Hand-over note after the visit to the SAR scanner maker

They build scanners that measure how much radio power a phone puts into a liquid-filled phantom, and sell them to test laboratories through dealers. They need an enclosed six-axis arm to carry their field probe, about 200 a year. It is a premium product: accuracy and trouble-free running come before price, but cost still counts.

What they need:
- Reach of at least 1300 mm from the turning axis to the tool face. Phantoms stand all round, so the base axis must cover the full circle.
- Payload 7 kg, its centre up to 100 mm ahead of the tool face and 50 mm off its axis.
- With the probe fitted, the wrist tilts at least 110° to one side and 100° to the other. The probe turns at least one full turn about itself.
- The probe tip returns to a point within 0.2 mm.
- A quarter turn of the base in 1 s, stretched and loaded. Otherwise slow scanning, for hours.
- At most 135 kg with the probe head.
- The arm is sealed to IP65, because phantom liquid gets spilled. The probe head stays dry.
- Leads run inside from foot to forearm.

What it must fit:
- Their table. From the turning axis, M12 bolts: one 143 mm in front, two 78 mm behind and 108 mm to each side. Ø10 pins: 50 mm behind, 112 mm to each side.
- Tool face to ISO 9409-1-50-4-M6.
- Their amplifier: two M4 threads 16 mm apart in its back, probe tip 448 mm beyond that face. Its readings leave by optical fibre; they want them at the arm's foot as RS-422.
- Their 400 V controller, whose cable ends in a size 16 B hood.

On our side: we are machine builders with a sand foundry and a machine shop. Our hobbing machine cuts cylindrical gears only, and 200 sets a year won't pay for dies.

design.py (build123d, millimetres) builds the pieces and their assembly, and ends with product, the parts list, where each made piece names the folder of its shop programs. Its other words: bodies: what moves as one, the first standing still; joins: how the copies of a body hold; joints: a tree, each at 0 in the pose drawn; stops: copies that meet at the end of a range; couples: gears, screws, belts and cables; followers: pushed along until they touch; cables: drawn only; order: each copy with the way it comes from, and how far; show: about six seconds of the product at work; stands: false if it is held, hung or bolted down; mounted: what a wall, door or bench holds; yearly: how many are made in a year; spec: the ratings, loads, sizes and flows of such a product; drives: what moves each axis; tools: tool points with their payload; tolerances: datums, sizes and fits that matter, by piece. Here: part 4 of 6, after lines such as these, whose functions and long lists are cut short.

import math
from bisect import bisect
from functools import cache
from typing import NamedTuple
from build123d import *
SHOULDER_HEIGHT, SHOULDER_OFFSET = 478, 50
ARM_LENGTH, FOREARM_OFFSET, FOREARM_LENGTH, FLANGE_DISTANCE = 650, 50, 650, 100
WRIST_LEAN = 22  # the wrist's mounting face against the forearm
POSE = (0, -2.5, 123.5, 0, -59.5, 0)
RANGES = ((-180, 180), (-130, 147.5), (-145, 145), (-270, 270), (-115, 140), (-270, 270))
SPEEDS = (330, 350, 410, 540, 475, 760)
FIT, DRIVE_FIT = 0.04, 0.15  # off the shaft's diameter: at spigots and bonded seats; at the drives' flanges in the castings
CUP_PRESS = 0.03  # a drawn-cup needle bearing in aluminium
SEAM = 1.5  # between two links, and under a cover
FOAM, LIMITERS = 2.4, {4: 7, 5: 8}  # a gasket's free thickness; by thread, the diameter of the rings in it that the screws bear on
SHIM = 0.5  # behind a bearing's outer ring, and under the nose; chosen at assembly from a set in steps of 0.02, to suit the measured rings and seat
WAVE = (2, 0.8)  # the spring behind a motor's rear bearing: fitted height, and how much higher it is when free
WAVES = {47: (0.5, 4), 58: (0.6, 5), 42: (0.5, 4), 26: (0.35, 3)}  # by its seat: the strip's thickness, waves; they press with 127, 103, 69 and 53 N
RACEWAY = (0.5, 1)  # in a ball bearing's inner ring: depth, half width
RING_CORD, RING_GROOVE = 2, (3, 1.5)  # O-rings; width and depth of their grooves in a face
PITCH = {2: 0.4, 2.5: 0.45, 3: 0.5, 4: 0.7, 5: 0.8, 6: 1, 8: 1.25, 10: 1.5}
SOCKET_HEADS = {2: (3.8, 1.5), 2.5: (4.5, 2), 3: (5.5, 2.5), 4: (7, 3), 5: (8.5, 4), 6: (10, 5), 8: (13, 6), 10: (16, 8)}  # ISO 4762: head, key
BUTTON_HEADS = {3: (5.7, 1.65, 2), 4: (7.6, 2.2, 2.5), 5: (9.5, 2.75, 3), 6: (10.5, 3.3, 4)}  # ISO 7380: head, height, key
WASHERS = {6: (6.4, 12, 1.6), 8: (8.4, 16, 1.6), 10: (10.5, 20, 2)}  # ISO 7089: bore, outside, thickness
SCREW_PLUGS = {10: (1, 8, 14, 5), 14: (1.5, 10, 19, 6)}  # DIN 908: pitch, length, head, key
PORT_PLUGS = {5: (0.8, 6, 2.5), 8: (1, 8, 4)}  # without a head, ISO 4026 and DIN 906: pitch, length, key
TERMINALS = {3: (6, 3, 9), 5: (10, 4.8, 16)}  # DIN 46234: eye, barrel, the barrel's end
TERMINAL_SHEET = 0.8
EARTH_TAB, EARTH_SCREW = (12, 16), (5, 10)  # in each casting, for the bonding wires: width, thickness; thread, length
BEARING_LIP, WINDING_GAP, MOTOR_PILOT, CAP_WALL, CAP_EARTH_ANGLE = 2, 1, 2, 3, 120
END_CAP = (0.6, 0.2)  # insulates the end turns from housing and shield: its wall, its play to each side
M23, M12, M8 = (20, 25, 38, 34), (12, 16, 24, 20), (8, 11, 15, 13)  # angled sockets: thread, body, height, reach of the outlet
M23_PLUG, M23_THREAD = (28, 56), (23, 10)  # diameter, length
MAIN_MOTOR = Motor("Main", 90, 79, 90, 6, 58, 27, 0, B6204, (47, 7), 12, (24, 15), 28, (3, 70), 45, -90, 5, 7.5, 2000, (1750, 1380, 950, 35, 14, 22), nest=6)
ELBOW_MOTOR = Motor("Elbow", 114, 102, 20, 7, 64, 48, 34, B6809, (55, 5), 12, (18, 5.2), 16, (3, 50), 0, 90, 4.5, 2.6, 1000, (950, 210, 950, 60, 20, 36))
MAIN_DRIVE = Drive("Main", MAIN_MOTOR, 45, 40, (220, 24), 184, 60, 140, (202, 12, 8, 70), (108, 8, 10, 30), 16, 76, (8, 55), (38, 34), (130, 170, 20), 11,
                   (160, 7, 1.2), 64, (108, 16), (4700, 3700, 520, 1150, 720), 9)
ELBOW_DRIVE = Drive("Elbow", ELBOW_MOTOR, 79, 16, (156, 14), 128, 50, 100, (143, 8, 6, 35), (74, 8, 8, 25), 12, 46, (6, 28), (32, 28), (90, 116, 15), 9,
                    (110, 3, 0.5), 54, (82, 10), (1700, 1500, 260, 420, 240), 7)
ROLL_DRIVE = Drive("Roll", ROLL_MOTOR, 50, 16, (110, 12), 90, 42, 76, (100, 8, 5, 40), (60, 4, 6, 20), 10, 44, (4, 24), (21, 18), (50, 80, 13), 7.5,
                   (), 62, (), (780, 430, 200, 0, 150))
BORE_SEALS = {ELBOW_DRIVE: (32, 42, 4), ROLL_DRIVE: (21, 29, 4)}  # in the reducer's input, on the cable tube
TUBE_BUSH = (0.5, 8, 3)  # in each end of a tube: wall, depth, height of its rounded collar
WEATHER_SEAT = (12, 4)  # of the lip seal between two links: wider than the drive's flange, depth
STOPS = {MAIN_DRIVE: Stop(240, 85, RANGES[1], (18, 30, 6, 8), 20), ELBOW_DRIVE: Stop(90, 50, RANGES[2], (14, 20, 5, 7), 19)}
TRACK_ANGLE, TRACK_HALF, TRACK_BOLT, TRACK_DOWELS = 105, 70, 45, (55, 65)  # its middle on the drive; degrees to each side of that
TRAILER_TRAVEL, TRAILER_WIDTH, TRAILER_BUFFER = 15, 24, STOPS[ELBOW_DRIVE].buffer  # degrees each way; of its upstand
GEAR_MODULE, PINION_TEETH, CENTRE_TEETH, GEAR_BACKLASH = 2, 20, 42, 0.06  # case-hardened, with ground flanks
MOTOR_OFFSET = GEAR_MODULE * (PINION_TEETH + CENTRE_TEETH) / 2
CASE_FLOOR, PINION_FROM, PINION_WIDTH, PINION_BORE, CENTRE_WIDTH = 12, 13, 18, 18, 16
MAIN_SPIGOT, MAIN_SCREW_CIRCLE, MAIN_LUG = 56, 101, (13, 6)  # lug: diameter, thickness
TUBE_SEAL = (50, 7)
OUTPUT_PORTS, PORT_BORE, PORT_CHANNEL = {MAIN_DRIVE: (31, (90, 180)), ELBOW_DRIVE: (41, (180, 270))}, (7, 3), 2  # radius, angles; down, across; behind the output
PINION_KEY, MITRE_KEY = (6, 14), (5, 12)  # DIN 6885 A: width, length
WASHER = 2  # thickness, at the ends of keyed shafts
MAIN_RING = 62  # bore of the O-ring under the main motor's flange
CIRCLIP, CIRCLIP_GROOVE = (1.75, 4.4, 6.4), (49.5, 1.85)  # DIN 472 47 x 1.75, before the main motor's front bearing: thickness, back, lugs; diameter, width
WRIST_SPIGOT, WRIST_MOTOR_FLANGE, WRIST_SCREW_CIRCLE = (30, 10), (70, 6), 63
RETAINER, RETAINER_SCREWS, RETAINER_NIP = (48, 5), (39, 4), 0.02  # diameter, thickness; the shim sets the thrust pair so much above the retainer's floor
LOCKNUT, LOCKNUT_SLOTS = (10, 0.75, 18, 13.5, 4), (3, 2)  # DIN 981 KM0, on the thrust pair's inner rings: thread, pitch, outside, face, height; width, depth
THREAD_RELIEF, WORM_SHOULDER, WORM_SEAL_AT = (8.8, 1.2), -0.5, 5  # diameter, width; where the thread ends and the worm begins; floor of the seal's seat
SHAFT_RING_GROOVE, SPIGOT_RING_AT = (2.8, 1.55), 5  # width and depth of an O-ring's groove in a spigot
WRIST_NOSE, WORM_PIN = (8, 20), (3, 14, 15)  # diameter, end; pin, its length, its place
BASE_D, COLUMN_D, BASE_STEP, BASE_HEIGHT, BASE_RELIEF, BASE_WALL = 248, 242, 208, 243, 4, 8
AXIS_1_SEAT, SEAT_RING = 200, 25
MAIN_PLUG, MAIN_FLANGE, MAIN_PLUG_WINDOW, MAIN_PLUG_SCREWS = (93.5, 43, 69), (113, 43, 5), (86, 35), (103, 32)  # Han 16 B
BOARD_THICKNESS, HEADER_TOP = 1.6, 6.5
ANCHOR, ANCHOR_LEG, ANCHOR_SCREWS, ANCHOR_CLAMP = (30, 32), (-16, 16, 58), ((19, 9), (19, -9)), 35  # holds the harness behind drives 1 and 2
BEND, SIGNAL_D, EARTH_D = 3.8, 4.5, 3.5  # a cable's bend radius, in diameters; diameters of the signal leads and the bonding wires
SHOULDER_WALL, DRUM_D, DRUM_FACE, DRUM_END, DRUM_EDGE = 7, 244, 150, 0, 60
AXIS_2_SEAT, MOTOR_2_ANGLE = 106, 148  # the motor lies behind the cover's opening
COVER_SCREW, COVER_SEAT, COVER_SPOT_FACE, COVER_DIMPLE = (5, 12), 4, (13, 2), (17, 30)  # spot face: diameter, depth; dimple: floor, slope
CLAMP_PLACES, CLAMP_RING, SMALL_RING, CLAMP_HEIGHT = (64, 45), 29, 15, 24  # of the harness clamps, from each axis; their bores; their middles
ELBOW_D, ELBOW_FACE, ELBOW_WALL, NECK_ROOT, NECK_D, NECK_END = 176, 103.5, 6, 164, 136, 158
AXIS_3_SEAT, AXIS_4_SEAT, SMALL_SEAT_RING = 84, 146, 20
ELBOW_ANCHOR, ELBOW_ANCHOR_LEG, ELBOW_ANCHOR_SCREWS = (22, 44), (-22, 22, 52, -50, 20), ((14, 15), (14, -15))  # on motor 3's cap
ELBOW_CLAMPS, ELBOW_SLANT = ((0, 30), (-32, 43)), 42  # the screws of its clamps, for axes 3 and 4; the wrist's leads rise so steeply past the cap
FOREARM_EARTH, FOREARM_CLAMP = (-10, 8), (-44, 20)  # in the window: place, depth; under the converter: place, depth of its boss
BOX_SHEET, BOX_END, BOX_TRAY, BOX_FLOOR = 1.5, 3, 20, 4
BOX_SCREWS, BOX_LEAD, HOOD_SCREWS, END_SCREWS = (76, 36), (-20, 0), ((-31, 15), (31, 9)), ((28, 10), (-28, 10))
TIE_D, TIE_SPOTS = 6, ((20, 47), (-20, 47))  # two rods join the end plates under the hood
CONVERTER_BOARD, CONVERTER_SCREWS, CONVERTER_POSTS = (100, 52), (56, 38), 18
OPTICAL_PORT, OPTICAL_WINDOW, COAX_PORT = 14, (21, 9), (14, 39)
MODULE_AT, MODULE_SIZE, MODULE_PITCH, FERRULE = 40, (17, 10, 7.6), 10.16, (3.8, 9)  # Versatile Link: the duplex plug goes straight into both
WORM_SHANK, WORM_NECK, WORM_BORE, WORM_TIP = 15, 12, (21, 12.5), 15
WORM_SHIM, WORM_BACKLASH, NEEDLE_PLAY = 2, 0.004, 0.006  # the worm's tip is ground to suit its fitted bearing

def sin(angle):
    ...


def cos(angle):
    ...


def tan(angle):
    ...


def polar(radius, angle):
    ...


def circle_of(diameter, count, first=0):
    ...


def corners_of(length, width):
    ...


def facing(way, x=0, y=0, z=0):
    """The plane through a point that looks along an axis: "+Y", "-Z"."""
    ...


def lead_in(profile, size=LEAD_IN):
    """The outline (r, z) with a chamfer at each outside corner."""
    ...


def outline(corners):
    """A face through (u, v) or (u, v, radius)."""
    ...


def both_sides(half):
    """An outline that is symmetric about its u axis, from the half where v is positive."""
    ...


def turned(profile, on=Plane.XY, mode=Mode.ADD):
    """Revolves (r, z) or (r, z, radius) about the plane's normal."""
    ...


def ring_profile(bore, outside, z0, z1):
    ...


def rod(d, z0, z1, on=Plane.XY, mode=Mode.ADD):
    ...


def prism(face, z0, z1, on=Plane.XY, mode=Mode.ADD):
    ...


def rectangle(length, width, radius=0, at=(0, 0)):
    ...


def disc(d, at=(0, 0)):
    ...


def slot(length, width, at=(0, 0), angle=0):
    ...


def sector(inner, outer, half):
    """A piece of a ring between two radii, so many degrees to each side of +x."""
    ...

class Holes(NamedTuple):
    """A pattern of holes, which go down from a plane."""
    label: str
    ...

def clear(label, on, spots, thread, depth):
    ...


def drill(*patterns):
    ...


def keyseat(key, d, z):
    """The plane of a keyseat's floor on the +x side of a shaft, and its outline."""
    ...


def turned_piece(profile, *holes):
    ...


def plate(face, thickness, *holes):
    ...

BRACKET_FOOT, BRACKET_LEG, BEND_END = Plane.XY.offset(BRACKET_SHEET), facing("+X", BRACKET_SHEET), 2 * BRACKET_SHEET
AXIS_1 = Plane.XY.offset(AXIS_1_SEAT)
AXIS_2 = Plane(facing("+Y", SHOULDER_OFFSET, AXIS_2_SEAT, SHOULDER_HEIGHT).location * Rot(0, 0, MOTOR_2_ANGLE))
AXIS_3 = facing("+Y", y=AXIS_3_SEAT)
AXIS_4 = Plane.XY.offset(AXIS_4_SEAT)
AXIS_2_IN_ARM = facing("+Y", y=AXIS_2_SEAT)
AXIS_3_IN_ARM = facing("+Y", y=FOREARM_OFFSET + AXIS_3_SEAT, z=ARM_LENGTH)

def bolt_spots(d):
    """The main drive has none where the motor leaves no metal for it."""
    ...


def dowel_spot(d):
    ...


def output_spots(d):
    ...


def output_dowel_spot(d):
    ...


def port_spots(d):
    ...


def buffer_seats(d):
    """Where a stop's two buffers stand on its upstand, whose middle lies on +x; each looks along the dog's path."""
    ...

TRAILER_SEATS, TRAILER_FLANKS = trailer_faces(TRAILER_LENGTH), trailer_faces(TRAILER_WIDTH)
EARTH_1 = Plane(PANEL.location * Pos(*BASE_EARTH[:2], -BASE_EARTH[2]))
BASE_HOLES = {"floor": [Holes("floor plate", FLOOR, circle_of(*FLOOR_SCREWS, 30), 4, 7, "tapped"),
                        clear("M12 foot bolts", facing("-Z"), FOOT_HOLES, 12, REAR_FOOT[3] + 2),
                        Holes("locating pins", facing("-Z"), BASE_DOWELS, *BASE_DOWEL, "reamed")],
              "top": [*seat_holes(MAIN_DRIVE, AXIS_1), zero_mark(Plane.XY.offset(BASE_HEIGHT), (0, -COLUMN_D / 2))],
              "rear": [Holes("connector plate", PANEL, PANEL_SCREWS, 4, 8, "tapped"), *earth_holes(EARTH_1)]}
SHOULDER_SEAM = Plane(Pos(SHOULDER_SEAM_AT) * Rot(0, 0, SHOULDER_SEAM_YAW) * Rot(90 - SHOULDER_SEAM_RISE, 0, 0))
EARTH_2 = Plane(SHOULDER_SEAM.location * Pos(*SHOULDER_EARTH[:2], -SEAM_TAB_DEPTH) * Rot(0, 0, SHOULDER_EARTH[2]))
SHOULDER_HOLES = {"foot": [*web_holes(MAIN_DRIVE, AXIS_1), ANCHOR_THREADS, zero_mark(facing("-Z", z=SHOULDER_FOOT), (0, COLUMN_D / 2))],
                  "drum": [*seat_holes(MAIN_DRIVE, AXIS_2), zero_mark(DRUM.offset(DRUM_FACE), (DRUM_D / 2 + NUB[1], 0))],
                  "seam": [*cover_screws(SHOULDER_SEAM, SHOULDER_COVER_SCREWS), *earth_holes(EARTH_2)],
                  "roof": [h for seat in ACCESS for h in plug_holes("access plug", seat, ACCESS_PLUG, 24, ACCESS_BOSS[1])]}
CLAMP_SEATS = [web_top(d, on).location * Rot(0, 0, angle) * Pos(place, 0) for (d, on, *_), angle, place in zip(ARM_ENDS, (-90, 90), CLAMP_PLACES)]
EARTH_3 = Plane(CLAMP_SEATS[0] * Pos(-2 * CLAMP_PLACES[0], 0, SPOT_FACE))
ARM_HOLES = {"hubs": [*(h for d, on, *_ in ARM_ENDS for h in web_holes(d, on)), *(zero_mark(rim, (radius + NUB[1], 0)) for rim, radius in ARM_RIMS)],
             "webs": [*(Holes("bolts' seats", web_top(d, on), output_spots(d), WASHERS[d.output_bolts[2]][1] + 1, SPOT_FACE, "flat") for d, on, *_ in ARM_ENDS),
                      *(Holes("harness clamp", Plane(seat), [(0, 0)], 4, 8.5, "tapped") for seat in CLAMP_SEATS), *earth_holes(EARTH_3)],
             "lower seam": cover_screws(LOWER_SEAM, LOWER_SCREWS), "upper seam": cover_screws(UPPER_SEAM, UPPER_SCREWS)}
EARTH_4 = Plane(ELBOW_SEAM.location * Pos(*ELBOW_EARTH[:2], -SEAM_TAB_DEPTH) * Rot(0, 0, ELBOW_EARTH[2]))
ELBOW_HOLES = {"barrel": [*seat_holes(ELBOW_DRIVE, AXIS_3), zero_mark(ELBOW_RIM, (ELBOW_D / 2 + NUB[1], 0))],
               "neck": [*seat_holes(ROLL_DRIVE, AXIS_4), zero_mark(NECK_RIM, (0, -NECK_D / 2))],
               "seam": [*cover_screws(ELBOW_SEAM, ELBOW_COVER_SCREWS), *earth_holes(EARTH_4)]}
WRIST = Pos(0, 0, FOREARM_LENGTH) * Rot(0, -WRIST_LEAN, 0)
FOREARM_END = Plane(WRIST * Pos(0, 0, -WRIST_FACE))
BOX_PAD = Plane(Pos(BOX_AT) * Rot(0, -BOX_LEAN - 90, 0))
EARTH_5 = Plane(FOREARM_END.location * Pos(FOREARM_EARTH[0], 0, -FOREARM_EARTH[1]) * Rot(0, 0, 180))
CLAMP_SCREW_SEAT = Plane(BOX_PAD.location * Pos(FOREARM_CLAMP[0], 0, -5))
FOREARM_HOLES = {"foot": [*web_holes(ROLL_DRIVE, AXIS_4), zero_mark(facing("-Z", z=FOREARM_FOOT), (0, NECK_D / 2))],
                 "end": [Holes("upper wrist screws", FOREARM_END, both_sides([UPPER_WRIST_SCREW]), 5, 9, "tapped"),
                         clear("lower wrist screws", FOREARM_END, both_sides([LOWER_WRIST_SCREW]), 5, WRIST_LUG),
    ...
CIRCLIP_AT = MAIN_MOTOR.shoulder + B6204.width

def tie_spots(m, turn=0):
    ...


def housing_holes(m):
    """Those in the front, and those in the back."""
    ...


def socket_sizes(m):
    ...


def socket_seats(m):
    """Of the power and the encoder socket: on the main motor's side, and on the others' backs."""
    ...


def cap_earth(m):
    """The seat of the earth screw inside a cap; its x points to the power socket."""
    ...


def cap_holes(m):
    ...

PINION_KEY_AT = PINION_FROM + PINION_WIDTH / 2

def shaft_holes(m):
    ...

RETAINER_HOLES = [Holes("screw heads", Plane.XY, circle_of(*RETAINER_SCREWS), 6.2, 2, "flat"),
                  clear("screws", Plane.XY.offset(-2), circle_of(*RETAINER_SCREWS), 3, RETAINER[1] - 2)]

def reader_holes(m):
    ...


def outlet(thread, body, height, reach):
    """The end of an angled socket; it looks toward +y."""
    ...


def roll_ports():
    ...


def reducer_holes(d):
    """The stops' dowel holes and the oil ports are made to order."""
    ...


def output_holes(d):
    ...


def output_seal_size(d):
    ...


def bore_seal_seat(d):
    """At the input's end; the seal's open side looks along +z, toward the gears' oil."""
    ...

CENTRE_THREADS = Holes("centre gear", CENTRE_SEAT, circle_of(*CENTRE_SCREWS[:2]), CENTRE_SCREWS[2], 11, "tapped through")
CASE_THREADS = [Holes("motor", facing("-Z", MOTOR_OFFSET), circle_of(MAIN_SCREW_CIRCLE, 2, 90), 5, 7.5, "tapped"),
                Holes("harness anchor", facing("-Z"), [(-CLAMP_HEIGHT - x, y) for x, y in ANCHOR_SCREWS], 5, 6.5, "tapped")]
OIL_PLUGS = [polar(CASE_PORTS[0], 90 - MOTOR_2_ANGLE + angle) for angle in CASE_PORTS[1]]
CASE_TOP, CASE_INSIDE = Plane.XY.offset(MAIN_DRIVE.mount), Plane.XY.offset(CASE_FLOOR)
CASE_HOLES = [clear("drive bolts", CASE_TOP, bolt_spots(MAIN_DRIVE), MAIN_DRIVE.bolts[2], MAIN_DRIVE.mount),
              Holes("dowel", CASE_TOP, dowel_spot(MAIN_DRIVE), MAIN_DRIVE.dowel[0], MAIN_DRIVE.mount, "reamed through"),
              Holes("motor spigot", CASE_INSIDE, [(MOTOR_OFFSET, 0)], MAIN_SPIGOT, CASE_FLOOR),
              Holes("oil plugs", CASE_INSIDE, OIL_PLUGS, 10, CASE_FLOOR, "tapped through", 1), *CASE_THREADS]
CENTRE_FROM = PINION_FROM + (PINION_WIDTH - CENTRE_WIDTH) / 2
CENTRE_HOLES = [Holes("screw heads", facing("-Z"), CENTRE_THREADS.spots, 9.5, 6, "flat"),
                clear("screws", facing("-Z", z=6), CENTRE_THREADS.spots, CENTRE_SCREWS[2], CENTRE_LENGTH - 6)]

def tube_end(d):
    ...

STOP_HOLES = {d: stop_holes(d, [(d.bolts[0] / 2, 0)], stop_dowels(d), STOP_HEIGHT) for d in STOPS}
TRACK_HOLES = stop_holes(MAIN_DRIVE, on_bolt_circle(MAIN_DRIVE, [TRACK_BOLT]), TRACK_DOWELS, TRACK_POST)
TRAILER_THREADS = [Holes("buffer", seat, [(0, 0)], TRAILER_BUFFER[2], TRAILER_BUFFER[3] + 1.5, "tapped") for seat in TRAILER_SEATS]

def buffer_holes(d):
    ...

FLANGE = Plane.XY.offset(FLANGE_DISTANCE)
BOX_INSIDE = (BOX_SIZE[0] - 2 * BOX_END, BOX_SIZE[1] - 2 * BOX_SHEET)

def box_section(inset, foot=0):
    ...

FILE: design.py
END_TOP = Plane.XY.offset(BOX_END)
END_HOLES = [clear("screws", END_TOP, [*END_SCREWS, *TIE_SPOTS], 3, BOX_END)]
PORT_HOLE = Holes("coaxial port", END_TOP, [COAX_PORT], 5, BOX_END, "tapped through")
OPTICAL_HEIGHT = BOX_FLOOR + CONVERTER_POSTS + BOARD_THICKNESS + MODULE_SIZE[2] / 2
OPTICAL_MODULES = [(MODULE_AT, OPTICAL_PORT + side * MODULE_PITCH / 2) for side in (1, -1)]
MODULE_MOUTH = BOX_INSIDE[0] / 2 - 1 - MODULE_AT


TIE_THREADS = [Holes("end plate", on, [(0, 0)], 3, 6.5, "tapped") for on in (facing("-Z"), Plane.XY.offset(BOX_INSIDE[0]))]


def tie_profile():
    return lead_in(ring_profile(0, TIE_D, 0, BOX_INSIDE[0]), 0.3)


def make_converter_tie():
    return turned_piece(tie_profile(), *TIE_THREADS)


def make_converter_back():
    return plate(box_section(0, 0.5), BOX_END, *END_HOLES)


def front_outline():
    return box_section(0, 0.5) - rectangle(*OPTICAL_WINDOW, 1.5, (OPTICAL_PORT, OPTICAL_HEIGHT))


def make_converter_front():
    return plate(front_outline(), BOX_END, *END_HOLES, PORT_HOLE)


def make_optical_module():
    """Bought: it is soldered to the board, and its mouth looks along +x."""
    length, width, height = MODULE_SIZE
    with BuildPart() as part:
        prism(rectangle(length, width, at=(MODULE_MOUTH - length / 2, 0)), 0, height)
        rod(FERRULE[0], -FERRULE[1] - 0.5, 0, facing("+X", MODULE_MOUTH, 0, height / 2), Mode.SUBTRACT)
    return part.part


def make_duplex_plug():
    """Bought: its ferrules point to -z, through the front plate, whose face is z = 0."""
    shoulder = -BOX_END - 1
    with BuildPart() as part:
        prism(rectangle(OPTICAL_WINDOW[0] - 1, OPTICAL_WINDOW[1] - 1, 1.5), shoulder, 3)
        prism(rectangle(13, 10, 1.5), 3, 14)
        rod(9, 14, 19)
        for side in (1, -1):
            rod(FERRULE[0], shoulder - FERRULE[1], shoulder, facing("+Z", side * MODULE_PITCH / 2))
    return part.part


def make_converter_board():
    return plate(rectangle(*CONVERTER_BOARD), BOARD_THICKNESS,
                 Holes("screws", Plane.XY.offset(BOARD_THICKNESS), corners_of(*CONVERTER_SCREWS), 3.2, BOARD_THICKNESS))


# ================================================================ standard parts
def hexagon(across):
    return outline(circle_of(across / cos(30), 6))


def make_socket_screw(d, length):
    head, key = SOCKET_HEADS[d]
    with BuildPart() as part:
        turned([(0, -length), (0.39 * d, -length), (d / 2, 0.11 * d - length), (d / 2, 0), (head / 2, 0), (head / 2, 0.9 * d), (head / 2 - 0.1 * d, d), (0, d)])
        prism(hexagon(key), 0.45 * d, d, mode=Mode.SUBTRACT)
    return part.part


def make_button_screw(d, length):
    head, height, key = BUTTON_HEADS[d]
    with BuildPart() as part:
        turned([(0, -length), (0.39 * d, -length), (d / 2, 0.11 * d - length), (d / 2, 0), (head / 2, 0), (head / 2, 0.15 * height),
                (0.45 * head, 0.4 * height), (0.2 * head + 0.3, height), (0, height)])
        prism(hexagon(key), 0.4 * height, height, mode=Mode.SUBTRACT)
    return part.part


def make_washer(d):
    bore, outside, thickness = WASHERS[d]
    return turned_piece(ring_profile(bore, outside, 0, thickness))


def make_dowel(d, length):
    return turned_piece(lead_in(ring_profile(0, d, 0, length), d / 10))


def make_spring_pin():
    """Coiled, and wider than its hole."""
    return turned_piece(lead_in(ring_profile(WORM_PIN[0] / 2, WORM_PIN[0] + 0.1, 0, WORM_PIN[1]), 0.3))


def make_ball_ring(b, outer):
    race, middle, (depth, half) = (b.bore + 0.32 * (b.outside - b.bore)) / 2 + 0.05 * outer, b.width / 2, RACEWAY
    edge = (b.outside if outer else b.bore) / 2
    return turned_piece(lead_in([(edge, 0), (race, 0), (race, middle - half), (race - depth, middle), (race, middle + half), (race, b.width), (edge, b.width)], 0.3))


def make_needle_bearing(b):
    """Its cup and its needles, as one ring; the cup is pressed down to the size of its bore."""
    return turned_piece(lead_in(ring_profile(b.bore + NEEDLE_PLAY, b.outside + CUP_PRESS, 0, b.width), 0.3))


def make_wave_spring(b):
    """Drawn free: its crests reach into the bearing's ring and the shield's floor."""
    thickness, waves = WAVES[b.outside]
    rise, count = (sum(WAVE) - thickness) / 2, 8 * waves
    rims = [Edge.make_spline([(*polar(d / 2, 360 * k / count), rise * (1 + cos(45 * k))) for k in range(count)], periodic=True)
            for d in (b.shoulder - 1, b.outside - 0.4)]
    with BuildPart() as part:
        add(Solid.extrude(Face.make_surface_from_curves(*rims), (0, 0, thickness)))
    return part.part


def make_circlip():
    """Bought, and drawn as it sits in its groove."""
    (thickness, back, lugs), outside = CIRCLIP, CIRCLIP_GROOVE[0]
    eyes = both_sides([polar((outside - lugs) / 2 - 1, 20)])
    with BuildPart() as part:
        prism(disc(outside) - disc(outside - 1.5 * back, (back / 4, 0)), 0, thickness)
        prism(sector(outside / 2 - lugs, outside / 2, 28), 0, thickness)
        prism(sector(outside / 4, outside, 12), 0, thickness, mode=Mode.SUBTRACT)
        drill(Holes("pliers", Plane.XY.offset(thickness), eyes, 2.5, thickness))
    return part.part


LOCKNUT_THREAD = Holes("shaft", Plane.XY.offset(LOCKNUT[4]), [(0, 0)], LOCKNUT[0], LOCKNUT[4], "tapped through", LOCKNUT[1])


def make_locknut():
    """Bought: its narrow face, z = 0, touches the inner ring only."""
    (_, _, outside, face, height), (width, depth) = LOCKNUT, LOCKNUT_SLOTS
    with BuildPart() as part:
        turned([(0, 0), (face / 2, 0), (outside / 2, (outside - face) / 2 * tan(30)), (outside / 2, height), (0, height)])
        for angle in range(0, 360, 90):
            prism(Rot(0, 0, angle) * rectangle(2 * depth, width, at=(outside / 2, 0)), 0, height, mode=Mode.SUBTRACT)
        drill(LOCKNUT_THREAD)
    return part.part


def make_buffer(across, length, thread, stud):
    return turned_piece([(0, -stud), (thread / 2, -stud), (thread / 2, 0), (across / 2, 0), (across / 2, length, 2), (0, length)])


def make_lip_seal(bore, outside, width):
    """Its open side, toward the oil, is z = 0."""
    r, big, wall = bore / 2, outside / 2, min(1.6, (outside - bore) / 6)
    return turned_piece([(big, 0.3), (big, width), (r + 0.6, width), (r + 0.6, width / 2), (r, width / 4), (r + 0.5, 0.5), (r + wall + 0.3, 0.5),
                         (r + wall + 0.3, width - wall), (big - wall, width - wall), (big - wall, 0), (big - 0.3, 0)])


def make_o_ring(bore, cord):
    with BuildPart() as part:
        Torus((bore + cord) / 2, cord / 2)
    return part.part


def make_key(width, length):
    return plate(slot(length, width, angle=90), width)


def make_screw_plug(thread):
    _, length, head, key = SCREW_PLUGS[thread]
    with BuildPart() as part:
        turned(lead_in([(0, -length), (thread / 2, -length), (thread / 2, 0), (head / 2, 0), (head / 2, 3), (0, 3)]))
        prism(hexagon(key), -2, 3, mode=Mode.SUBTRACT)
    return part.part


def make_port_plug(thread):
    """Its top is z = 0."""
    _, length, key = PORT_PLUGS[thread]
    with BuildPart() as part:
        turned(lead_in(ring_profile(0, thread, -length, 0)))
        prism(hexagon(key), -length / 2, 0, mode=Mode.SUBTRACT)
    return part.part


def make_weather_seal(d):
    """Bought, and drawn as fitted: its lip is bent down by 1.5 against the next link. The casting's rim is z = 0."""
    r, big, floor = d.flange[0] / 2 + 1.5, (d.flange[0] + WEATHER_SEAT[0]) / 2, -WEATHER_SEAT[1]
    return turned_piece([(r, floor), (big, floor), (big, -1.5), (r + 1.5, -1.5), (big - 0.5, SEAM - 0.3), (big - 0.8, SEAM), (big - 1.4, SEAM), (r, -1.2)])


def make_shim(b):
    return turned_piece(ring_profile(b.shoulder, b.outside - 0.2, 0, SHIM))


def make_limiter(thread):
    return turned_piece(ring_profile(thread + 0.3, LIMITERS[thread], 0, SEAM))


def terminal_mouth(thread):
    _, barrel, end = TERMINALS[thread]
    return facing("+X", end, 0, barrel / 2 + 0.1)


def make_ring_terminal(thread):
    """The wire leaves toward +x."""
    eye, barrel, end = TERMINALS[thread]
    with BuildPart() as part:
        prism(disc(eye), 0, TERMINAL_SHEET)
        prism(rectangle(eye, 0.8 * barrel, at=(eye / 2, 0)), 0, TERMINAL_SHEET)
        rod(barrel, 0.7 * eye - end, 0, terminal_mouth(thread))
        drill(Holes("screw", Plane.XY.offset(TERMINAL_SHEET), [(0, 0)], thread + 0.3, TERMINAL_SHEET))
    return part.part


def make_clinch_stud(d, length):
    return turned_piece([(0, 0), (d / 2, 0), (d / 2, length - 0.5), (d / 2 - 0.5, length), (0, length)])


def make_harness_clamp(bore):
    """Bought: a hinged ring on a foot; the harness runs along x."""
    with BuildPart() as part:
        prism(rectangle(28, 14, 3, at=(8, 0)), 0, 3)
        prism(rectangle(10, 8, at=(17, 0)), 3, CLAMP_HEIGHT - bore / 2 - 0.5)
        turned(ring_profile(bore, bore + 3, 12, 22), facing("+X", z=CLAMP_HEIGHT))
        drill(clear("screw", Plane.XY.offset(3), [(0, 0)], 4, 3))
    return part.part


POST_HEIGHT = 30
POST_THREAD = Holes("screw", facing("-Z"), [(0, 0)], 4, 12, "tapped")


def make_harness_post():
    """Bought: a hinged ring on a post with a threaded insert; the harness runs along x."""
    bore = SMALL_RING
    with BuildPart() as part:
        turned([(0, 0), (6, 0), (3.5, POST_HEIGHT - bore / 2 - 0.5), (0, POST_HEIGHT - bore / 2 - 0.5)])
        turned(ring_profile(bore, bore + 4, -4, 4), facing("+X", z=POST_HEIGHT))
        drill(POST_THREAD)
    return part.part


def make_tube_bush(d):
    """Bought: pushed into a cable tube's end, which is z = 0. The harness slides on its rounded mouth."""
    (wall, depth, height), (outside, bore) = TUBE_BUSH, d.tube
    r, rim = bore / 2 - wall, (outside - FIT) / 2
    return turned_piece([(r, -depth), (bore / 2, -depth), (bore / 2, 0), (rim, 0), (rim, height), (r, height, rim - r - 0.3)])


def make_lead_grommet():
    """Bought: it is squeezed into the user line's hole, through the converter's floor and the forearm's pad."""
    return turned_piece(lead_in([(SIGNAL_D / 2, BOX_FLOOR - 12), (6.4, BOX_FLOOR - 12), (6.4, BOX_FLOOR), (8, BOX_FLOOR), (8, BOX_FLOOR + 1.5),
                                 (SIGNAL_D / 2, BOX_FLOOR + 1.5)]))


def make_standoff(length):
    """Self-clinching, M3."""
    return turned_piece(ring_profile(3, 4.2, 0, length))


def make_board_spacer():
    """Hexagonal, M3 stud and M3 hole."""
    with BuildPart() as part:
        prism(hexagon(5.5), 0, CONVERTER_POSTS)
        rod(3, -3.5, 0)
        rod(3, CONVERTER_POSTS - 7, CONVERTER_POSTS, mode=Mode.SUBTRACT)
    return part.part


def make_nut(d, across, height):
    return plate(hexagon(across) - disc(d), height)


SOCKET_HEIGHT, LEVER = 24, (3, 22, 12, 9)  # thickness; width at its pivot and at its tip; how far it reaches up the hood


def insert_outline():
    return rectangle(MAIN_PLUG_WINDOW[0] - 2, MAIN_PLUG_WINDOW[1] - 2, 3)


def make_main_socket():
    """Bought: bulkhead housing with its flange gasket, its inserts and two locking levers."""
    (length, width, thick), (sheet, root, tip, reach) = MAIN_FLANGE, LEVER
    with BuildPart() as part:
        prism(rectangle(length, width, 4), 0, thick)
        prism(rectangle(*MAIN_PLUG[:2], 5), thick, SOCKET_HEIGHT)
        prism(insert_outline(), -10, SOCKET_HEIGHT + 8)
        for side in (1, -1):
            rod(8, -sheet - 1.5, sheet + 1.5, facing("+X", side * MAIN_PLUG[0] / 2, 0, SOCKET_HEIGHT - 7))
            lever = both_sides([(thick + 5, root / 2, 4), (SOCKET_HEIGHT, root / 2, 6), (SOCKET_HEIGHT + reach, tip / 2, 4)])
            prism(outline([(y, z, r) for z, y, r in lever]), side * 0.3, side * (0.3 + sheet), facing("+X", side * MAIN_PLUG[0] / 2))
        drill(clear("screws", Plane.XY.offset(thick), corners_of(*MAIN_PLUG_SCREWS), 4, thick))
    return part.part


def make_main_plug():
    """Bought: the hood of the controller's cable, with its gland."""
    length, width, height = MAIN_PLUG
    with BuildPart() as part:
        loft([Pos(0, 0, z) * rectangle(length - taper, width - taper / 3, 5) for z, taper in ((SOCKET_HEIGHT, 0), (height, 6))])
        prism(hexagon(34), height, height + 7)
        turned([(0, height), (15, height), (15, height + 20, 4), (0, height + 20)])
        prism(insert_outline(), 0, SOCKET_HEIGHT + 8, mode=Mode.SUBTRACT)
    return part.part


def make_round_plug(d, length, thread):
    """Bought: a panel socket with its plug."""
    with BuildPart() as part:
        rod(thread, -6, 0)
        prism(hexagon(thread + 4), 0, thread / 4)
        turned([(0, 0), (thread / 2, 0), (thread / 2, 0.2 * length), (d / 2, 0.2 * length), (d / 2, 0.55 * length), (0.42 * d, 0.58 * length),
                (0.42 * d, 0.85 * length), (0.25 * d, length), (0, length)])
    return part.part


BASE = Rot(0, 0, 180)
SHOULDER = BASE * Rot(0, 0, POSE[0])
ARM = SHOULDER * Pos(SHOULDER_OFFSET, 0, SHOULDER_HEIGHT) * Rot(0, POSE[1], 0)
ELBOW = ARM * Pos(0, FOREARM_OFFSET, ARM_LENGTH) * Rot(0, POSE[2], 0)
FOREARM = ELBOW * Rot(0, 0, POSE[3])
FORK = FOREARM * WRIST
HAND_ANGLE = WRIST_LEAN - POSE[4]
HAND = FORK * Rot(0, HAND_ANGLE, 0)
SPINDLE = HAND * Rot(0, 0, POSE[5])
TOOL = SPINDLE * FLANGE.location
BOX = FOREARM * BOX_PAD.location

pieces, places, joins, joints, stops, followers, couples, drives, groups = {}, {}, [], [], [], [], [], [], []
bodies = {"base": []}
YELLOW, GREY, BLACK = "#f2b400 paint", "#b4b7b8 paint", "black plastic"


def made(name, material, finish, holes=(), threads=()):
    threads = [*threads, *(t for h in holes if "tapped" in h.kind for t in h.threads())]
    pieces[name] = {"folder": name.lower().replace(" ", "_"), "material": material, "finish": finish, **({"threads": threads} if threads else {})}
    return name


def bought(name, sold_as, finish=None, grams=None, holes=(), stud=None, threads=(), **more):
    threads = [*threads, *(t for h in holes if "tapped" in h.kind for t in h.threads())]
    if stud:
        threads.append({"male": True, "d": stud[0], "pitch": stud[1], "from": (0, 0, stud[2]), "to": (0, 0, stud[3])})
    facts = {"bought": sold_as, "finish": finish, "grams": grams, "threads": threads, **more}
    pieces[name] = {key: value for key, value in facts.items() if value}
    return name


def all_of(holes):
    return [h for patterns in holes.values() for h in patterns]


def put(piece, at, body):
    """Places a copy, and gives its name."""
    places.setdefault(piece, []).append(at)
    bodies.setdefault(body, []).append(name := f"{piece}-{len(places[piece])}")
    return name


def point(at, x=0, y=0, z=0):
    return [round(v, 3) for v in (at * Pos(x, y, z)).position]


def move(at, x=0, y=0, z=0):
    return [round(v, 3) for v in (at * Pos(x, y, z)).position - at.position]


def way(at, x=0, y=0, z=1):
    return [round(v, 6) for v in ((at * Pos(x, y, z)).position - at.position).normalized()]


def step(copies, frame, travel, **more):
    """These come in along the z of a frame; from its -z side if travel is negative."""
    return {"put": copies if isinstance(copies, list) else [copies], "from": way(frame, z=math.copysign(1, travel)), "travel": abs(travel), **more}


def group(name, first, *steps):
    groups.append({"group": name, "steps": [{"put": first if isinstance(first, list) else [first]}, *steps]})
    return "@" + name


def screws(d, length, at, spots, body, button=False, travel=None):
    """All are set with thread locker, which also seals those in open holes"""
    name = bought(f"{'Button screw' if button else 'Screw'} M{d}x{length}", f"{'ISO7380' if button else 'ISO4762'} M{d}x{length}", "zinc steel")
    return step([put(name, at * Pos(*spot), body) for spot in spots], at, travel or length + 2)


def dowels(d, length, at, spots, body, into, travel=None):
    """Pressed half into the face at z = 0: m6 in a reamed H7 hole, both drawn at their nominal size"""
    name = bought(f"Dowel {d}x{length}", f"hardened and ground dowel pin m6, {d} x {length}", "steel")  # the stops' pins may see 300 MPa
    copies = [put(name, at * Pos(*spot, -length / 2), body) for spot in spots]
    joins.extend([copy, into, "press"] for copy in copies)
    return step(copies, at, travel or length)

def ball_bearing(b, at, outer_body, inner_body):
    kinds = {"6809": "thin-section ball bearing 6809-2Z", "6806": "thin-section ball bearing 6806-2Z", "6712": "thin-section ball bearing 6712",
             "7200": "angular-contact ball bearing 7200 B, ground for pairs with light preload"}
    standard = b.name not in kinds
    sold_as = f"BEARING {b.name}" if standard else f"{kinds[b.name]}, {b.bore} x {b.outside} x {b.width}"
    grams = 0 if standard else (b.outside ** 2 - b.bore ** 2) * b.width * 0.0044
    return [put(bought(f"Bearing {b.name} {ring}", sold_as, "steel", round(share * grams)), at, body)
            for ring, body, share in (("outer", outer_body, 0.65), ("inner", inner_body, 0.35))]


def lip_seal(size, at, body, seat):
    """When free, its case is 0.3 over the seat and its lip 1 under the shaft; it is drawn as fitted"""
    name = "Seal {:g}x{:g}x{:g}".format(*size)
    copy = put(bought(name, "radial shaft seal, form A, {:g} x {:g} x {:g}".format(*size), "black rubber", material="rubber FKM"), at, body)
    joins.append([copy, seat, "press"])
    return copy


def shim(b, at, body):
    return put(bought(f"Shim {b.outside}", f"shim ring for a bearing seat of {b.outside}, {SHIM} thick, from a set in steps of 0.02", "steel"), at, body)


def o_ring(bore, at, body):
    return put(bought(f"O-ring {bore}", f"ORING {bore}x{RING_CORD}"), at, body)


def nuts(d, at, spots, body):
    return step([put(bought(f"Nut M{d}", f"ISO4032 M{d}"), at * Pos(*spot), body) for spot in spots], at, 12)


def terminal(thread, at, body, travel=10):
    name = bought(f"Ring terminal M{thread}", f"ring terminal DIN 46234, M{thread}, {thread / 2:g} mm2", "tin", {3: 0.4, 5: 1}[thread])
    return step(put(name, at, body), at, travel)


lugs = {}  # by body: the mouths of the terminals on its earth screw


def earth_screw(at, body, *angles):
    """The bonding wires that come and go, under one screw on a bare seat."""
    seats = [at * Pos(0, 0, k * TERMINAL_SHEET) * Rot(0, 0, angle) for k, angle in enumerate(angles)]
    lugs[body] = [seat * terminal_mouth(EARTH_SCREW[0]).location for seat in seats]
    return [*(terminal(EARTH_SCREW[0], seat, body) for seat in seats), screws(*EARTH_SCREW, seats[-1] * Pos(0, 0, TERMINAL_SHEET), [(0, 0)], body, button=True)]


def foam_gasket(name, seam, spots, thread, body, travel=30):
    """Squeezed from FOAM to SEAM, where the screws bear on the rings in it."""
    ring = bought(f"Limiter M{thread}", f"stainless spacer ring {thread + 0.3} x {LIMITERS[thread]} x {SEAM}", "stainless steel")
    return [step(put(made(f"{name} gasket", "foam", "white rubber"), seam * Pos(0, 0, (SEAM - FOAM) / 2), body), seam, travel),  # closed-cell silicone
            step([put(ring, seam * Pos(*spot), body) for spot in spots], seam, travel)]


def screw_plugs(thread, at, spots, body):
    pitch, length, *_ = SCREW_PLUGS[thread]
    name = bought(f"Screw plug M{thread}", f"screw plug M{thread}x{pitch} with sealing ring", "zinc steel", round(thread ** 2 / 12), stud=(thread, pitch, 0, -length))
    return step([put(name, at * Pos(*spot), body) for spot in spots], at, 12)


def port_plugs(thread, seats, body):
    """Set with thread sealant."""
    pitch, length, _ = PORT_PLUGS[thread]
    name = bought(f"Port plug M{thread}", f"oil port plug M{thread}x{pitch} without a head", "zinc steel", round(thread ** 2 / 30), stud=(thread, pitch, 0, -length))
    return [step(put(name, at, body), at, length + 2) for at in seats]


def hinge(name, on, moves, at, **more):
    joints.append({"name": name, "type": "hinge", "on": on, "moves": moves, "at": point(at), "axis": way(at), **more})


def main_axis(n, on, moves, at, motor, rated, overload=2.5):
    """The controller ends each range; axes 1 to 3 also have stops, OVERTRAVEL beyond."""
    hinge(f"axis {n}", on, moves, at, range=[end - POSE[n - 1] for end in RANGES[n - 1]])
    drives.append({"joint": f"axis {n}", "by": motor, "rated": round(rated), "peak": round(overload * rated), "speed": SPEEDS[n - 1], "brake": True})


motors = {}  # by axis: motor, body, the frame of its rear end, and the mouths of its plugs


def motor_sockets(m, at, body, turns, way_out):
    """The steps that screw the sockets in, those that plug the leads on later, and the leads' mouths."""
    sockets = [at * seat.location * Rot(0, 0, turn) for seat, turn in zip(socket_seats(m), turns)]
    mouths, plugging = [socket * outlet(*size).location for socket, size in zip(sockets, socket_sizes(m))], []
    if m is MAIN_MOTOR:
        sold_as, (thread, depth), end = "M23 power connector, 8 contacts, 630 V 30 A, with a clamp for the screen", M23_THREAD, outlet(*M23)
        power = bought("M23 socket", f"angled socket of an {sold_as}", "nickel", 85, stud=(M23[0], 1, 0, -5),
                       threads=[{"male": True, "d": thread, "pitch": 1, "from": tuple(end.origin), "to": tuple(end.offset(-depth).origin)}])
        plug = bought("M23 plug", f"plug of an {sold_as}", "nickel", 110, [Holes("socket", facing("-Z", z=-depth), [(0, 0)], thread, depth, "tapped", 1)])
        plugging = [{"put": [put(plug, mouths[0], body)], "path": [move(mouths[0], z=depth + 5), *way_out]}]
        mouths[0] *= Pos(0, 0, M23_PLUG[1] - depth)
    else:
        power = bought("Power plug", "screened M12 socket with angled plug, M-coded, 6 contacts, 630 V 8 A", BLACK, 24, stud=(12, 1, 0, -5))
    encoder = bought("Encoder plug", "screened M8 socket with angled plug, 4 contacts, 30 V 3 A", BLACK, 9, stud=(8, 1, 0, -5))
    return [step(put(kind, socket, body), socket, 10) for kind, socket in zip((power, encoder), sockets)], plugging, mouths


def build_motor(n, m, at, angle, body, plugs=(0, 0), pack=0, way_out=()):
    """A motor, its rotor turned by an angle, its rear end by quarter turns. Gives its group, its stator and rotor, shaft, housing, and its plug's step."""
    rotor, spun, rear_at, b, name = f"rotor {n}", at * Rot(0, 0, angle), at * Rot(0, 0, m.pack + pack), m.bearing, f"{m.name} motor"
    back = facing("-Z").location
    sold_as = f"frameless servo motor {m.stator} x {m.stack}, {m.torque} N m, {m.watts} W, 400 V"
    housing = put(made(f"{name} housing", *(("steel C45", "blackened steel") if m.bore else ("aluminium 6061-T6", "aluminium")), sum(housing_holes(m), [])),
                  at, body)
    stator = put(bought(f"{name} stator", sold_as, "copper", m.grams[0]), rear_at, body)
    magnets = put(bought(f"{name} rotor", sold_as, "nickel", m.grams[1]), spun, rotor)
    end_caps = [put(bought(f"{name} {end} end cap", f"insulating {end} end cap for a stator of {m.stator}, {END_CAP[0]} thick, class H", "brown plastic",
                           material="PPS-GF40"), place, body)
                for end, place in (("front", rear_at * Pos(0, 0, m.stack_front)), ("rear", rear_at * Pos(0, 0, m.stack_front - m.stack) * back))]
    thread = [{"male": True, "d": LOCKNUT[0], "pitch": LOCKNUT[1], "from": (0, 0, WORM_SHOULDER), "to": (0, 0, -RETAINER[1])}] if m.thrust else []
    shaft = put(made(f"{name} shaft", "alloy steel 42CrMo4", "steel", shaft_holes(m), thread), spun, rotor)
    seats = [m.shoulder, m.shoulder + m.thrust.width] if m.thrust else [m.shoulder]
    fronts = [ball_bearing(m.thrust or b, at * Pos(0, 0, z), body, rotor) for z in seats]
    rear = ball_bearing(b, at * Pos(0, 0, m.rear_shoulder - b.width), body, rotor)
    sold_as = "wave spring washer for a bearing seat of {}, {} thick, {} waves, {:g} high when free".format(b.outside, *WAVES[b.outside], sum(WAVE))
    spring = put(bought(f"Wave spring {b.outside}", sold_as, "blackened steel", material="spring steel", flexible=True),
                 at * Pos(0, 0, m.rear_shoulder - b.width - WAVE[0] - WAVE[1] / 2), body)
    shield = put(made(f"{name} shield", "aluminium 6061-T6", "aluminium"), rear_at, body)
    bush = put(bought(f"{name} lead bush", f"thin-walled PTFE tubing {m.lead_hole:g} outside, cut to length", "white plastic", material="PTFE"),
               rear_at * Pos(m.lead_radius, 0), body)
    sold_as = f"spring-applied holding brake {m.outside}, {m.brake[1]:g} N m, 24 V {round(m.outside / 6)} W"
    brake = [put(bought(f"{name} brake", sold_as, "zinc steel", m.grams[2], [reader_holes(m)]), rear_at, body),
             put(bought(f"{name} brake disc", sold_as, "dark grey plastic", m.grams[3]), spun, rotor)]
    sold_as = f"absolute multi-turn kit encoder for a {m.encoder_seat} shaft, 5 V 0.5 W"
    reader = put(bought(f"{name} encoder", sold_as, "green plastic", m.grams[4]), rear_at, body)
    code = put(bought(f"{name} code disc", sold_as, "steel", m.grams[5]), spun, rotor)
    earth = rear_at * cap_earth(m).location  # cap, shield and aluminium housings are left bare, so that the tie screws earth them all
    cap = group(f"cap of motor {n}", put(made(f"{name} cap", "aluminium 6061-T6", "aluminium", cap_holes(m)), rear_at, body), terminal(3, earth, body, m.cap),
                screws(3, 6, earth * Pos(0, 0, TERMINAL_SHEET), [(0, 0)], body, button=True, travel=m.cap), *(elbow_anchor(rear_at) if m is ELBOW_MOTOR else []))
    sockets, plugging, mouths = motor_sockets(m, rear_at, body, plugs, way_out)
    joins.extend([[stator, housing, "glue"], [magnets, shaft, "glue"], [code, shaft, "glue"], *([rings[1], shaft, "press"] for rings in (*fronts, rear)),
                  *([end_cap, stator, "glue"] for end_cap in end_caps), [bush, shield, "press"]])
    pressed = [step(rings, at, 70) for rings in fronts]
    spindle = group(f"rotor {n}", shaft, step(magnets, at, -m.stack - 70), *(pressed if m.bore else []), step(rear, at, -70))
    winding = group(f"stator {n}", stator, step(end_caps[0], at, 12), step(end_caps[1], at, -12))
    steps = [step(winding, at, -m.stack - 30), step(spindle, at, m.shield_front - 40), step(spring, at, -50), step(shield, at, -50),
             step(bush, at, -25)]
    if not m.bore:  # the front bearing is pressed on by its inner ring, while the shaft's rear end is held up
        steps += [step(shim(m.thrust or b, at * Pos(0, 0, m.shoulder - SHIM), body), at, 70), *pressed]
    if m is MAIN_MOTOR:
        clip = put(bought("Circlip 47", f"circlip for bores DIN 472, 47 x {CIRCLIP[0]}", "blackened steel", 6, material="spring steel", flexible=True),
                   at * Pos(0, 0, CIRCLIP_AT + CIRCLIP_GROOVE[1] - CIRCLIP[0]), body)
        joins.append([clip, housing, "snap"])
        steps.append(step(clip, at, 40))
    if m.thrust:
        retainer = put(made("Bearing retainer", "aluminium 6061-T6", "aluminium"), at, body)
        seal = lip_seal((WORM_SHANK, *m.seal), at * Pos(0, 0, WORM_SEAL_AT) * back, body, retainer)
        ring = o_ring(WRIST_SPIGOT[0] - 2 * RING_CORD, at * Pos(0, 0, SPIGOT_RING_AT + SHAFT_RING_GROOVE[0] / 2), body)
        nut = put(bought("Locknut KM0", "slotted locknut DIN 981 KM0, M10x0.75", "steel", 4, [LOCKNUT_THREAD]), spun * Pos(0, 0, -RETAINER[1]), rotor)
        steps += [step(nut, at, 30), step(group(f"retainer {n}", retainer, step(seal, at, -12), step(ring, at, 10)), at, 30),
                  screws(3, 10, at * RETAINER_HOLES[1].on.location, RETAINER_HOLES[1].spots, body, button=True)]
    else:
        steps.append(step(lip_seal((b.bore, *m.seal), at * Pos(0, 0, m.face) * back, body, housing), at, 40))
    steps += [step(brake, at, -50), step(reader, at, -20),
              screws(2, 6, rear_at * Pos(0, 0, m.brake_end - MOTOR_PILOT - BOARD_THICKNESS) * back, reader_holes(m).spots, body), step(code, at, -10),
              step(cap, at, -20), screws(*m.tie, rear_at * Pos(0, 0, m.cap_end) * back, tie_spots(m), body), *sockets]
    if m is MAIN_MOTOR:
        steps.append(step(o_ring(MAIN_RING, at * Pos(0, 0, -RING_GROOVE[1] / 2), body), at, 40))
    hinge(rotor, body, rotor, at)
    motors[n] = (m, body, rear_at, mouths)
    return group(f"motor {n}", housing, *steps), [stator, magnets], shaft, housing, plugging


def harness_clamp(at, body, bore=CLAMP_RING):
    name = "Harness clamp" if bore == CLAMP_RING else "Small harness clamp"
    return put(bought(name, f"hinged harness clamp {bore} with rubber liner and screw foot", BLACK, 5, material="PA6"), at, body)


def clamp_on(at, body, spot, heading=0, bore=CLAMP_RING):
    """The steps that bolt a clamp to an anchor's leg; its ring lies at an angle from the leg's free end."""
    foot = at * Plane((0, *spot), x_dir=(0, sin(heading), cos(heading)), z_dir=(-1, 0, 0)).location
    return [step(harness_clamp(foot, body, bore), foot, 10), screws(4, 10, foot * Pos(0, 0, 3), [(0, 0)], body, button=True),
            nuts(4, at * BRACKET_LEG.location, [spot], body)]


def behind(seat):
    """An anchor's place behind a drive, so that its clamp lies on the axis."""
    return seat * Pos(-CLAMP_HEIGHT, 0) * Rot(0, 180, 0)


def harness_anchor(name, at, body, spots, length, *clamp):
    anchor = put(made(name, "aluminium 5052-H32", "aluminium"), at, body)
    return [step(group(anchor.lower(), anchor, *clamp_on(at, body, *clamp)), at, 20), screws(5, length, at * BRACKET_FOOT.location, spots, body)]


def elbow_anchor(motor):
    """It is bolted to motor 3's cap before that goes on; its clamps follow the tube's bush."""
    at = behind(motor * Pos(0, 0, ELBOW_MOTOR.cap_end))
    return [step(put(made("Elbow anchor", "aluminium 5052-H32", "aluminium"), at, "elbow"), at, 10),
            screws(4, 10, at * BRACKET_FOOT.location, ELBOW_ANCHOR_SCREWS, "elbow", button=True),
            nuts(4, at * facing("-Z", z=-CAP_WALL).location, ELBOW_ANCHOR_SCREWS, "elbow")]


def buffers(d, at, seats, body):
    across, length, thread, stud = STOPS[d].buffer
    name = bought(f"{d.name} buffer", f"polyurethane buffer {across} x {length}, 90 Shore A, stud M{thread} x {stud}", "#d8c080 rubber",
                  stud=(thread, PITCH[thread], 0, -stud), material="TPU")
    return [step(put(name, at * seat.location, body), at * seat.location, stud + 2) for seat in seats]


def end_stop(n, d, top, body, link):
    """The steps that fit the stop of axis 1, 2 or 3 on the reducer's flange, and the places of its bolts in the flange."""
    name, angle, holes = ("Stop track", TRACK_ANGLE, TRACK_HOLES) if n == 1 else (f"{d.name} stop", STOPS[d].angle, STOP_HOLES[d])
    at, (_, bolts, pins) = top * Rot(0, 0, angle), holes
    block = put(made(name, "aluminium 7075-T6", "aluminium", buffer_holes(d) if n > 1 else ()), at, body)
    pinned = group(f"stop {n}", block, dowels(pins.d, 2 * pins.d, at * pins.on.location, pins.spots, body, block),
                   *(buffers(d, at, buffer_seats(d), body) if n > 1 else []))
    steps = [step(pinned, at, 50), screws(d.bolts[2], STOPS[d].bolt, at * bolts.on.location, bolts.spots, body)]
    if n == 1:
        joint = "trailing stop"
        trailer, ends = put(made("Trailing stop", "aluminium 7075-T6", "aluminium", TRAILER_THREADS), at, joint), buffers(ELBOW_DRIVE, at, TRAILER_SEATS, joint)
        hinge(joint, body, joint, at, range=[-TRAILER_TRAVEL, TRAILER_TRAVEL], lifts_off=True)
        stops.extend({"joint": joint, "at": side * TRAILER_TRAVEL, "between": [*end["put"], block]} for side, end in zip((1, -1), ends))
        followers.append({"joint": joint, "between": [trailer, link], "pushed": True})
        steps.append(step(group(joint, trailer, *ends), at, 50))
    return steps, [tuple((Rot(0, 0, angle) * Pos(*spot)).position)[:2] for spot in bolts.spots]


def build_drive(n, d, seat, output, angle, body, carried, links, mouth, sense=1, **rear):
    """Motor, reducer and tube of an axis, the output turned by an angle against the seat. Gives the steps that fit it, and those that bolt the next link to it."""
    at, out, turn, name = seat * Pos(0, 0, d.mount), output * Pos(0, 0, d.mount), -d.ratio * angle, f"{d.name} reducer"
    driver = f"input {n}" if d is MAIN_DRIVE else f"rotor {n}"
    sold_as = f"hollow {'cycloidal' if d.pins else 'strain wave'} reducer {d.flange[0]}, {d.ratio}:1, with crossed-roller output bearing"
    sold_as += " and a shaft seal in its bore" * (d in BORE_SEALS)
    part = lambda what, k, place, on, holes=(): put(bought(f"{name} {what}", sold_as, "steel", d.grams[k], holes), place, on)
    case, flange = part("case", 0, at, body, reducer_holes(d)), part("output", 1, out, carried, output_holes(d))
    shaft = part("input", 2, at * Rot(0, 0, turn), driver, [CENTRE_THREADS] if d is MAIN_DRIVE else ())
    unit = [case, flange, shaft, part("outer race", 4, at, body), part("inner race", 4, out, carried)]
    joins.extend([[unit[3], case, "press"], [unit[4], flange, "press"]])
    if d is MAIN_DRIVE:
        motor_at, pinion_turn = seat * Pos(MOTOR_OFFSET, 0) * Rot(0, 0, 180), 180 / PINION_TEETH - turn * CENTRE_TEETH / PINION_TEETH
        motor, active, _, _, plugging = build_motor(n, d.motor, motor_at, pinion_turn, body, **rear)
        spun, rotor = motor_at * Rot(0, 0, pinion_turn), f"rotor {n}"
        mount = put(made("Gear case", "steel C45", "blackened steel", CASE_HOLES), seat, body)
        key = put(bought("Pinion key", "parallel key DIN 6885 A 6x6x14", "steel", 4), spun * keyseat(PINION_KEY, PINION_BORE, PINION_KEY_AT)[0].location, rotor)
        pinion = put(made("Pinion", "case-hardening steel 16MnCr5", "steel"), spun * Pos(0, 0, PINION_FROM), rotor)
        end = spun * Pos(0, 0, PINION_FROM + PINION_WIDTH)
        motor = group(f"motor {n} with pinion", motor, step(key, spun * Rot(0, 90, 0), 5), step(pinion, seat, 30),
                      step(put(made("Pinion washer", "steel C45", "blackened steel"), end, rotor), seat, 10),
                      screws(5, 12, end * Pos(0, 0, WASHER), [(0, 0)], rotor, button=True))
        first = group(f"gear case {n}", mount, step(lip_seal((d.tube[0], *TUBE_SEAL), seat * CASE_INSIDE.location * Rot(180, 0, 0), body, mount), seat, 40),
                      screw_plugs(10, seat * Rot(180, 0, 0), [(x, -y) for x, y in OIL_PLUGS], body))
        last = [*harness_anchor("Harness anchor", behind(seat), body, ANCHOR_SCREWS, 8, (0, ANCHOR_CLAMP)), step(motor, seat, -40),
                screws(5, 12, seat * CASE_THREADS[0].on.offset(MAIN_LUG[1]).location, CASE_THREADS[0].spots, body)]
        gear_at = seat * Rot(0, 0, turn) * Pos(0, 0, CENTRE_FROM)
        gear = put(made("Centre gear", "case-hardening steel 16MnCr5", "steel"), gear_at, driver)
        fitted = [step(gear, seat, -20), screws(5, 25, gear_at * CENTRE_HOLES[1].on.location, CENTRE_THREADS.spots, driver)]
        hinge(driver, body, driver, seat)
        couples.append({"follows": rotor, "drive": driver, "ratio": -CENTRE_TEETH / PINION_TEETH, "between": [pinion, gear]})
        ratio = d.ratio * CENTRE_TEETH / PINION_TEETH
    else:
        first, active, motor_shaft_copy, mount, plugging = build_motor(n, d.motor, seat, turn, body, **rear)
        anchor = behind(seat * Pos(0, 0, d.motor.cap_end))
        last = [*clamp_on(anchor, body, ELBOW_CLAMPS[0], 180), *clamp_on(anchor, body, ELBOW_CLAMPS[1], 180 + ELBOW_SLANT, SMALL_RING)] if n == 3 else []
        unit.append(put(bought(f"{name} bore seal", sold_as, "black rubber", material="rubber FKM"), at * bore_seal_seat(d).location, driver))
        joins.extend([[unit[-1], shaft, "press"], [motor_shaft_copy, shaft, "glue"]])  # retaining compound fills the fit at the flats, and seals it
        fitted, ratio = [], d.ratio
    couples.insert(0, {"follows": driver, "drive": f"axis {n}", "ratio": -sense * d.ratio, "between": [shaft, flange], "unit": True})
    for k in range(2 if d.pins else 0):
        centre, label = at * Pos(*polar(d.pins[2], turn + 180 * k), k * (d.disc + 0.5)), f"disc {n}{'ab'[k]}"
        unit.append(part("disc", 3, centre * Rot(0, 0, angle + 180 * k), label))
        hinge(label, driver, label, centre)
        couples.append({"follows": label, "drive": f"axis {n}", "ratio": sense * (d.ratio + 1), "between": [unit[-1], flange if sense > 0 else case],
                        "unit": True})
    size = output_seal_size(d)
    seal = lip_seal(size, at * Pos(0, 0, d.length - 5 - size[2]), body, case)  # a spare part of the reducer, in its maker's size
    if d in OUTPUT_PORTS:
        fitted += port_plugs(8, [out * Pos(*spot, d.length) for spot in port_spots(d)], carried)
    else:
        fitted += port_plugs(5, [at * port.location for port in roll_ports()], body)
    reducer = group(f"reducer {n}", unit, step(seal, seat, 20), *fitted)
    tube = put(made(f"{d.name} tube", "steel C45", "blackened steel"), output, carried)
    ends = [output * Pos(0, 0, d.face), output * facing("-Z", z=tube_end(d)).location]
    bushes = [put(bought(f"{d.name} tube bush", f"push-in edge bush for a bore of {d.tube[1]}", "white plastic", material="PTFE"), end, carried) for end in ends]
    sold_as = f"axial lip seal for a housing of {d.flange[0] + WEATHER_SEAT[0]}"
    weather = put(bought(f"{d.name} lip seal", sold_as, "black rubber", material="rubber NBR"), seat * Pos(0, 0, mouth), body)
    joins.extend([[tube, flange, "glue"], [weather, links[0], "press"], *([bush, tube, "press"] for bush in bushes)])
    drive = group(f"drive {n}", first, dowels(*d.dowel, seat * Pos(0, 0, d.mount / 2), dowel_spot(d), body, mount), step(reducer, seat, 90),
                  step(tube, seat, 180), *(step(bush, end, 12) for bush, end in zip(bushes, ends)), *last)
    top = at * Pos(0, 0, d.flange[1])
    stop, taken = end_stop(n, d, top, body, links[1]) if d in STOPS else ([], [])
    spots = [spot for spot in bolt_spots(d) if all(math.dist(spot, other) > 1 for other in taken)]
    dogleg = {"put": [drive], "path": [move(seat, z=70), move(seat, x=-MOTOR_OFFSET), move(seat, z=180)]}  # the sockets pass the seat's ring in its middle
    steps = [dogleg if d is MAIN_DRIVE else step(drive, seat, 150), step(weather, seat, 80), screws(*d.bolts[2:], top * Pos(0, 0, -d.sunk), spots, body),
             *stop, *plugging]
    face, thread = output * Pos(0, 0, d.face), d.output_bolts[2]
    pin = dowels(d.dowel[0], 2 * d.dowel[0], face * Rot(180, 0, 0), output_dowel_spot(d), carried, links[1])
    washers = [put(bought(f"Washer M{thread}", f"ISO7089 M{thread}"), face * Pos(*spot, d.web), carried) for spot in output_spots(d)]
    bolts = [step(washers, face, 10), screws(*d.output_bolts[2:], face * Pos(0, 0, d.web + WASHERS[thread][2]), output_spots(d), carried)]
    efficiency = 0.86 if d.pins else 0.75
    return steps, pin, bolts, active, efficiency * ratio * d.motor.torque


def close_cover(name, seam, spots, body):
    cover_copy = put(made(f"{name} cover", "aluminium A356", YELLOW), seam * Pos(0, 0, SEAM), body)
    return [*foam_gasket(name, seam, spots, COVER_SCREW[0], body), step(cover_copy, seam, 60),
            screws(*COVER_SCREW, seam * Pos(0, 0, SEAM + COVER_SEAT), spots, body)]


# ---------------------------------------------------------------- links and main drives
# Bolted metal faces that hold oil in or water out are closed with flange sealant, which isn't drawn or listed as a join
base = put(made("Base", "aluminium A356", YELLOW, all_of(BASE_HOLES)), BASE, "base")
shoulder = put(made("Shoulder", "aluminium A356", YELLOW, all_of(SHOULDER_HOLES)), SHOULDER, "shoulder")
arm = put(made("Upper arm", "aluminium A356", YELLOW, all_of(ARM_HOLES)), ARM, "upper arm")
elbow = put(made("Elbow", "aluminium A356", YELLOW, all_of(ELBOW_HOLES)), ELBOW, "elbow")
forearm = put(made("Forearm", "aluminium A356", YELLOW, all_of(FOREARM_HOLES)), FOREARM, "forearm")
SEATS = [BASE * AXIS_1.location, SHOULDER * AXIS_2.location, ELBOW * AXIS_3.location, ELBOW * AXIS_4.location]
OUTPUTS = [SHOULDER * AXIS_1.location, ARM * AXIS_2_IN_ARM.location, ARM * AXIS_3_IN_ARM.location, FOREARM * AXIS_4.location]
drive_1, pin_1, bolts_1, *rating_1 = build_drive(1, MAIN_DRIVE, SEATS[0], OUTPUTS[0], POSE[0], "base", "shoulder", (base, shoulder), BASE_HEIGHT - AXIS_1_SEAT,
                                                 plugs=(-90, -90), way_out=[move(BASE, -25, 28), move(BASE, -160)])
drive_2, pin_2, bolts_2, *rating_2 = build_drive(2, MAIN_DRIVE, SEATS[1], OUTPUTS[1], POSE[1] - MOTOR_2_ANGLE, "shoulder", "upper arm", (shoulder, arm),
                                                 DRUM_FACE - AXIS_2_SEAT, plugs=(-90, 180), pack=90,
                                                 way_out=[move(SHOULDER, 88), move(SHOULDER, -11, 0, 133), move(SHOULDER, y=-160)])
drive_3, pin_3, bolts_3, *rating_3 = build_drive(3, ELBOW_DRIVE, SEATS[2], OUTPUTS[2], -POSE[2], "elbow", "upper arm", (elbow, arm), ELBOW_FACE - AXIS_3_SEAT,
                                                 sense=-1, plugs=(180, 90))
drive_4, pin_4, bolts_4, *rating_4 = build_drive(4, ROLL_DRIVE, SEATS[3], OUTPUTS[3], POSE[3], "elbow", "forearm", (elbow, forearm), NECK_END - AXIS_4_SEAT,
                                                 plugs=(0, -90))
main_axis(1, "base", "shoulder", SHOULDER * Pos(0, 0, BASE_HEIGHT), *rating_1)
main_axis(2, "shoulder", "upper arm", ARM * facing("+Y", y=DRUM_FACE).location, *rating_2)
main_axis(3, "upper arm", "elbow", ELBOW * facing("+Y", y=ELBOW_FACE).location, *rating_3)
main_axis(4, "elbow", "forearm", FOREARM * Pos(0, 0, NECK_END), *rating_4)
clamps = [s for seat in CLAMP_SEATS for s in ({"put": [harness_clamp(ARM * seat, "upper arm")], "path": [move(ARM * seat, x=-30), move(ARM * seat, z=80)]},
                                              screws(4, 10, ARM * seat * Pos(0, 0, 3), [(0, 0)], "upper arm", button=True, travel=70))]
POST = BOX * facing("-Z", FOREARM_CLAMP[0], 0, -FOREARM_CLAMP[1]).location
post = bought("Harness post", f"hinged harness clamp {SMALL_RING} on a post with an M4 insert", BLACK, 5, [POST_THREAD], material="PA6")
post = [{"put": [put(post, POST, "forearm")], "path": [move(POST, z=8), move(FOREARM, 14, 45, 90), move(FOREARM * FOREARM_END.location, z=130)]},
        screws(4, 25, FOREARM * CLAMP_SCREW_SEAT.location, [(0, 0)], "forearm")]

earths = {body: earth_screw(link * on.location, body, *angles)
          for body, link, on, *angles in (("base", BASE, EARTH_1, -22, 22), ("shoulder", SHOULDER, EARTH_2, 0, 45), ("upper arm", ARM, EARTH_3, -22, 22),
                                          ("elbow", ELBOW, EARTH_4, -35, -80), ("forearm", FOREARM, EARTH_5, 0))}
bolts_1 = [{"put": [copy], "path": [move(SHOULDER, z=50), move(SHOULDER, 20 - x, -y, 70), move(SHOULDER * SHOULDER_SEAM.location, z=200)]}
           for copies_step in bolts_1 for copy, (x, y) in zip(copies_step["put"], output_spots(MAIN_DRIVE))]
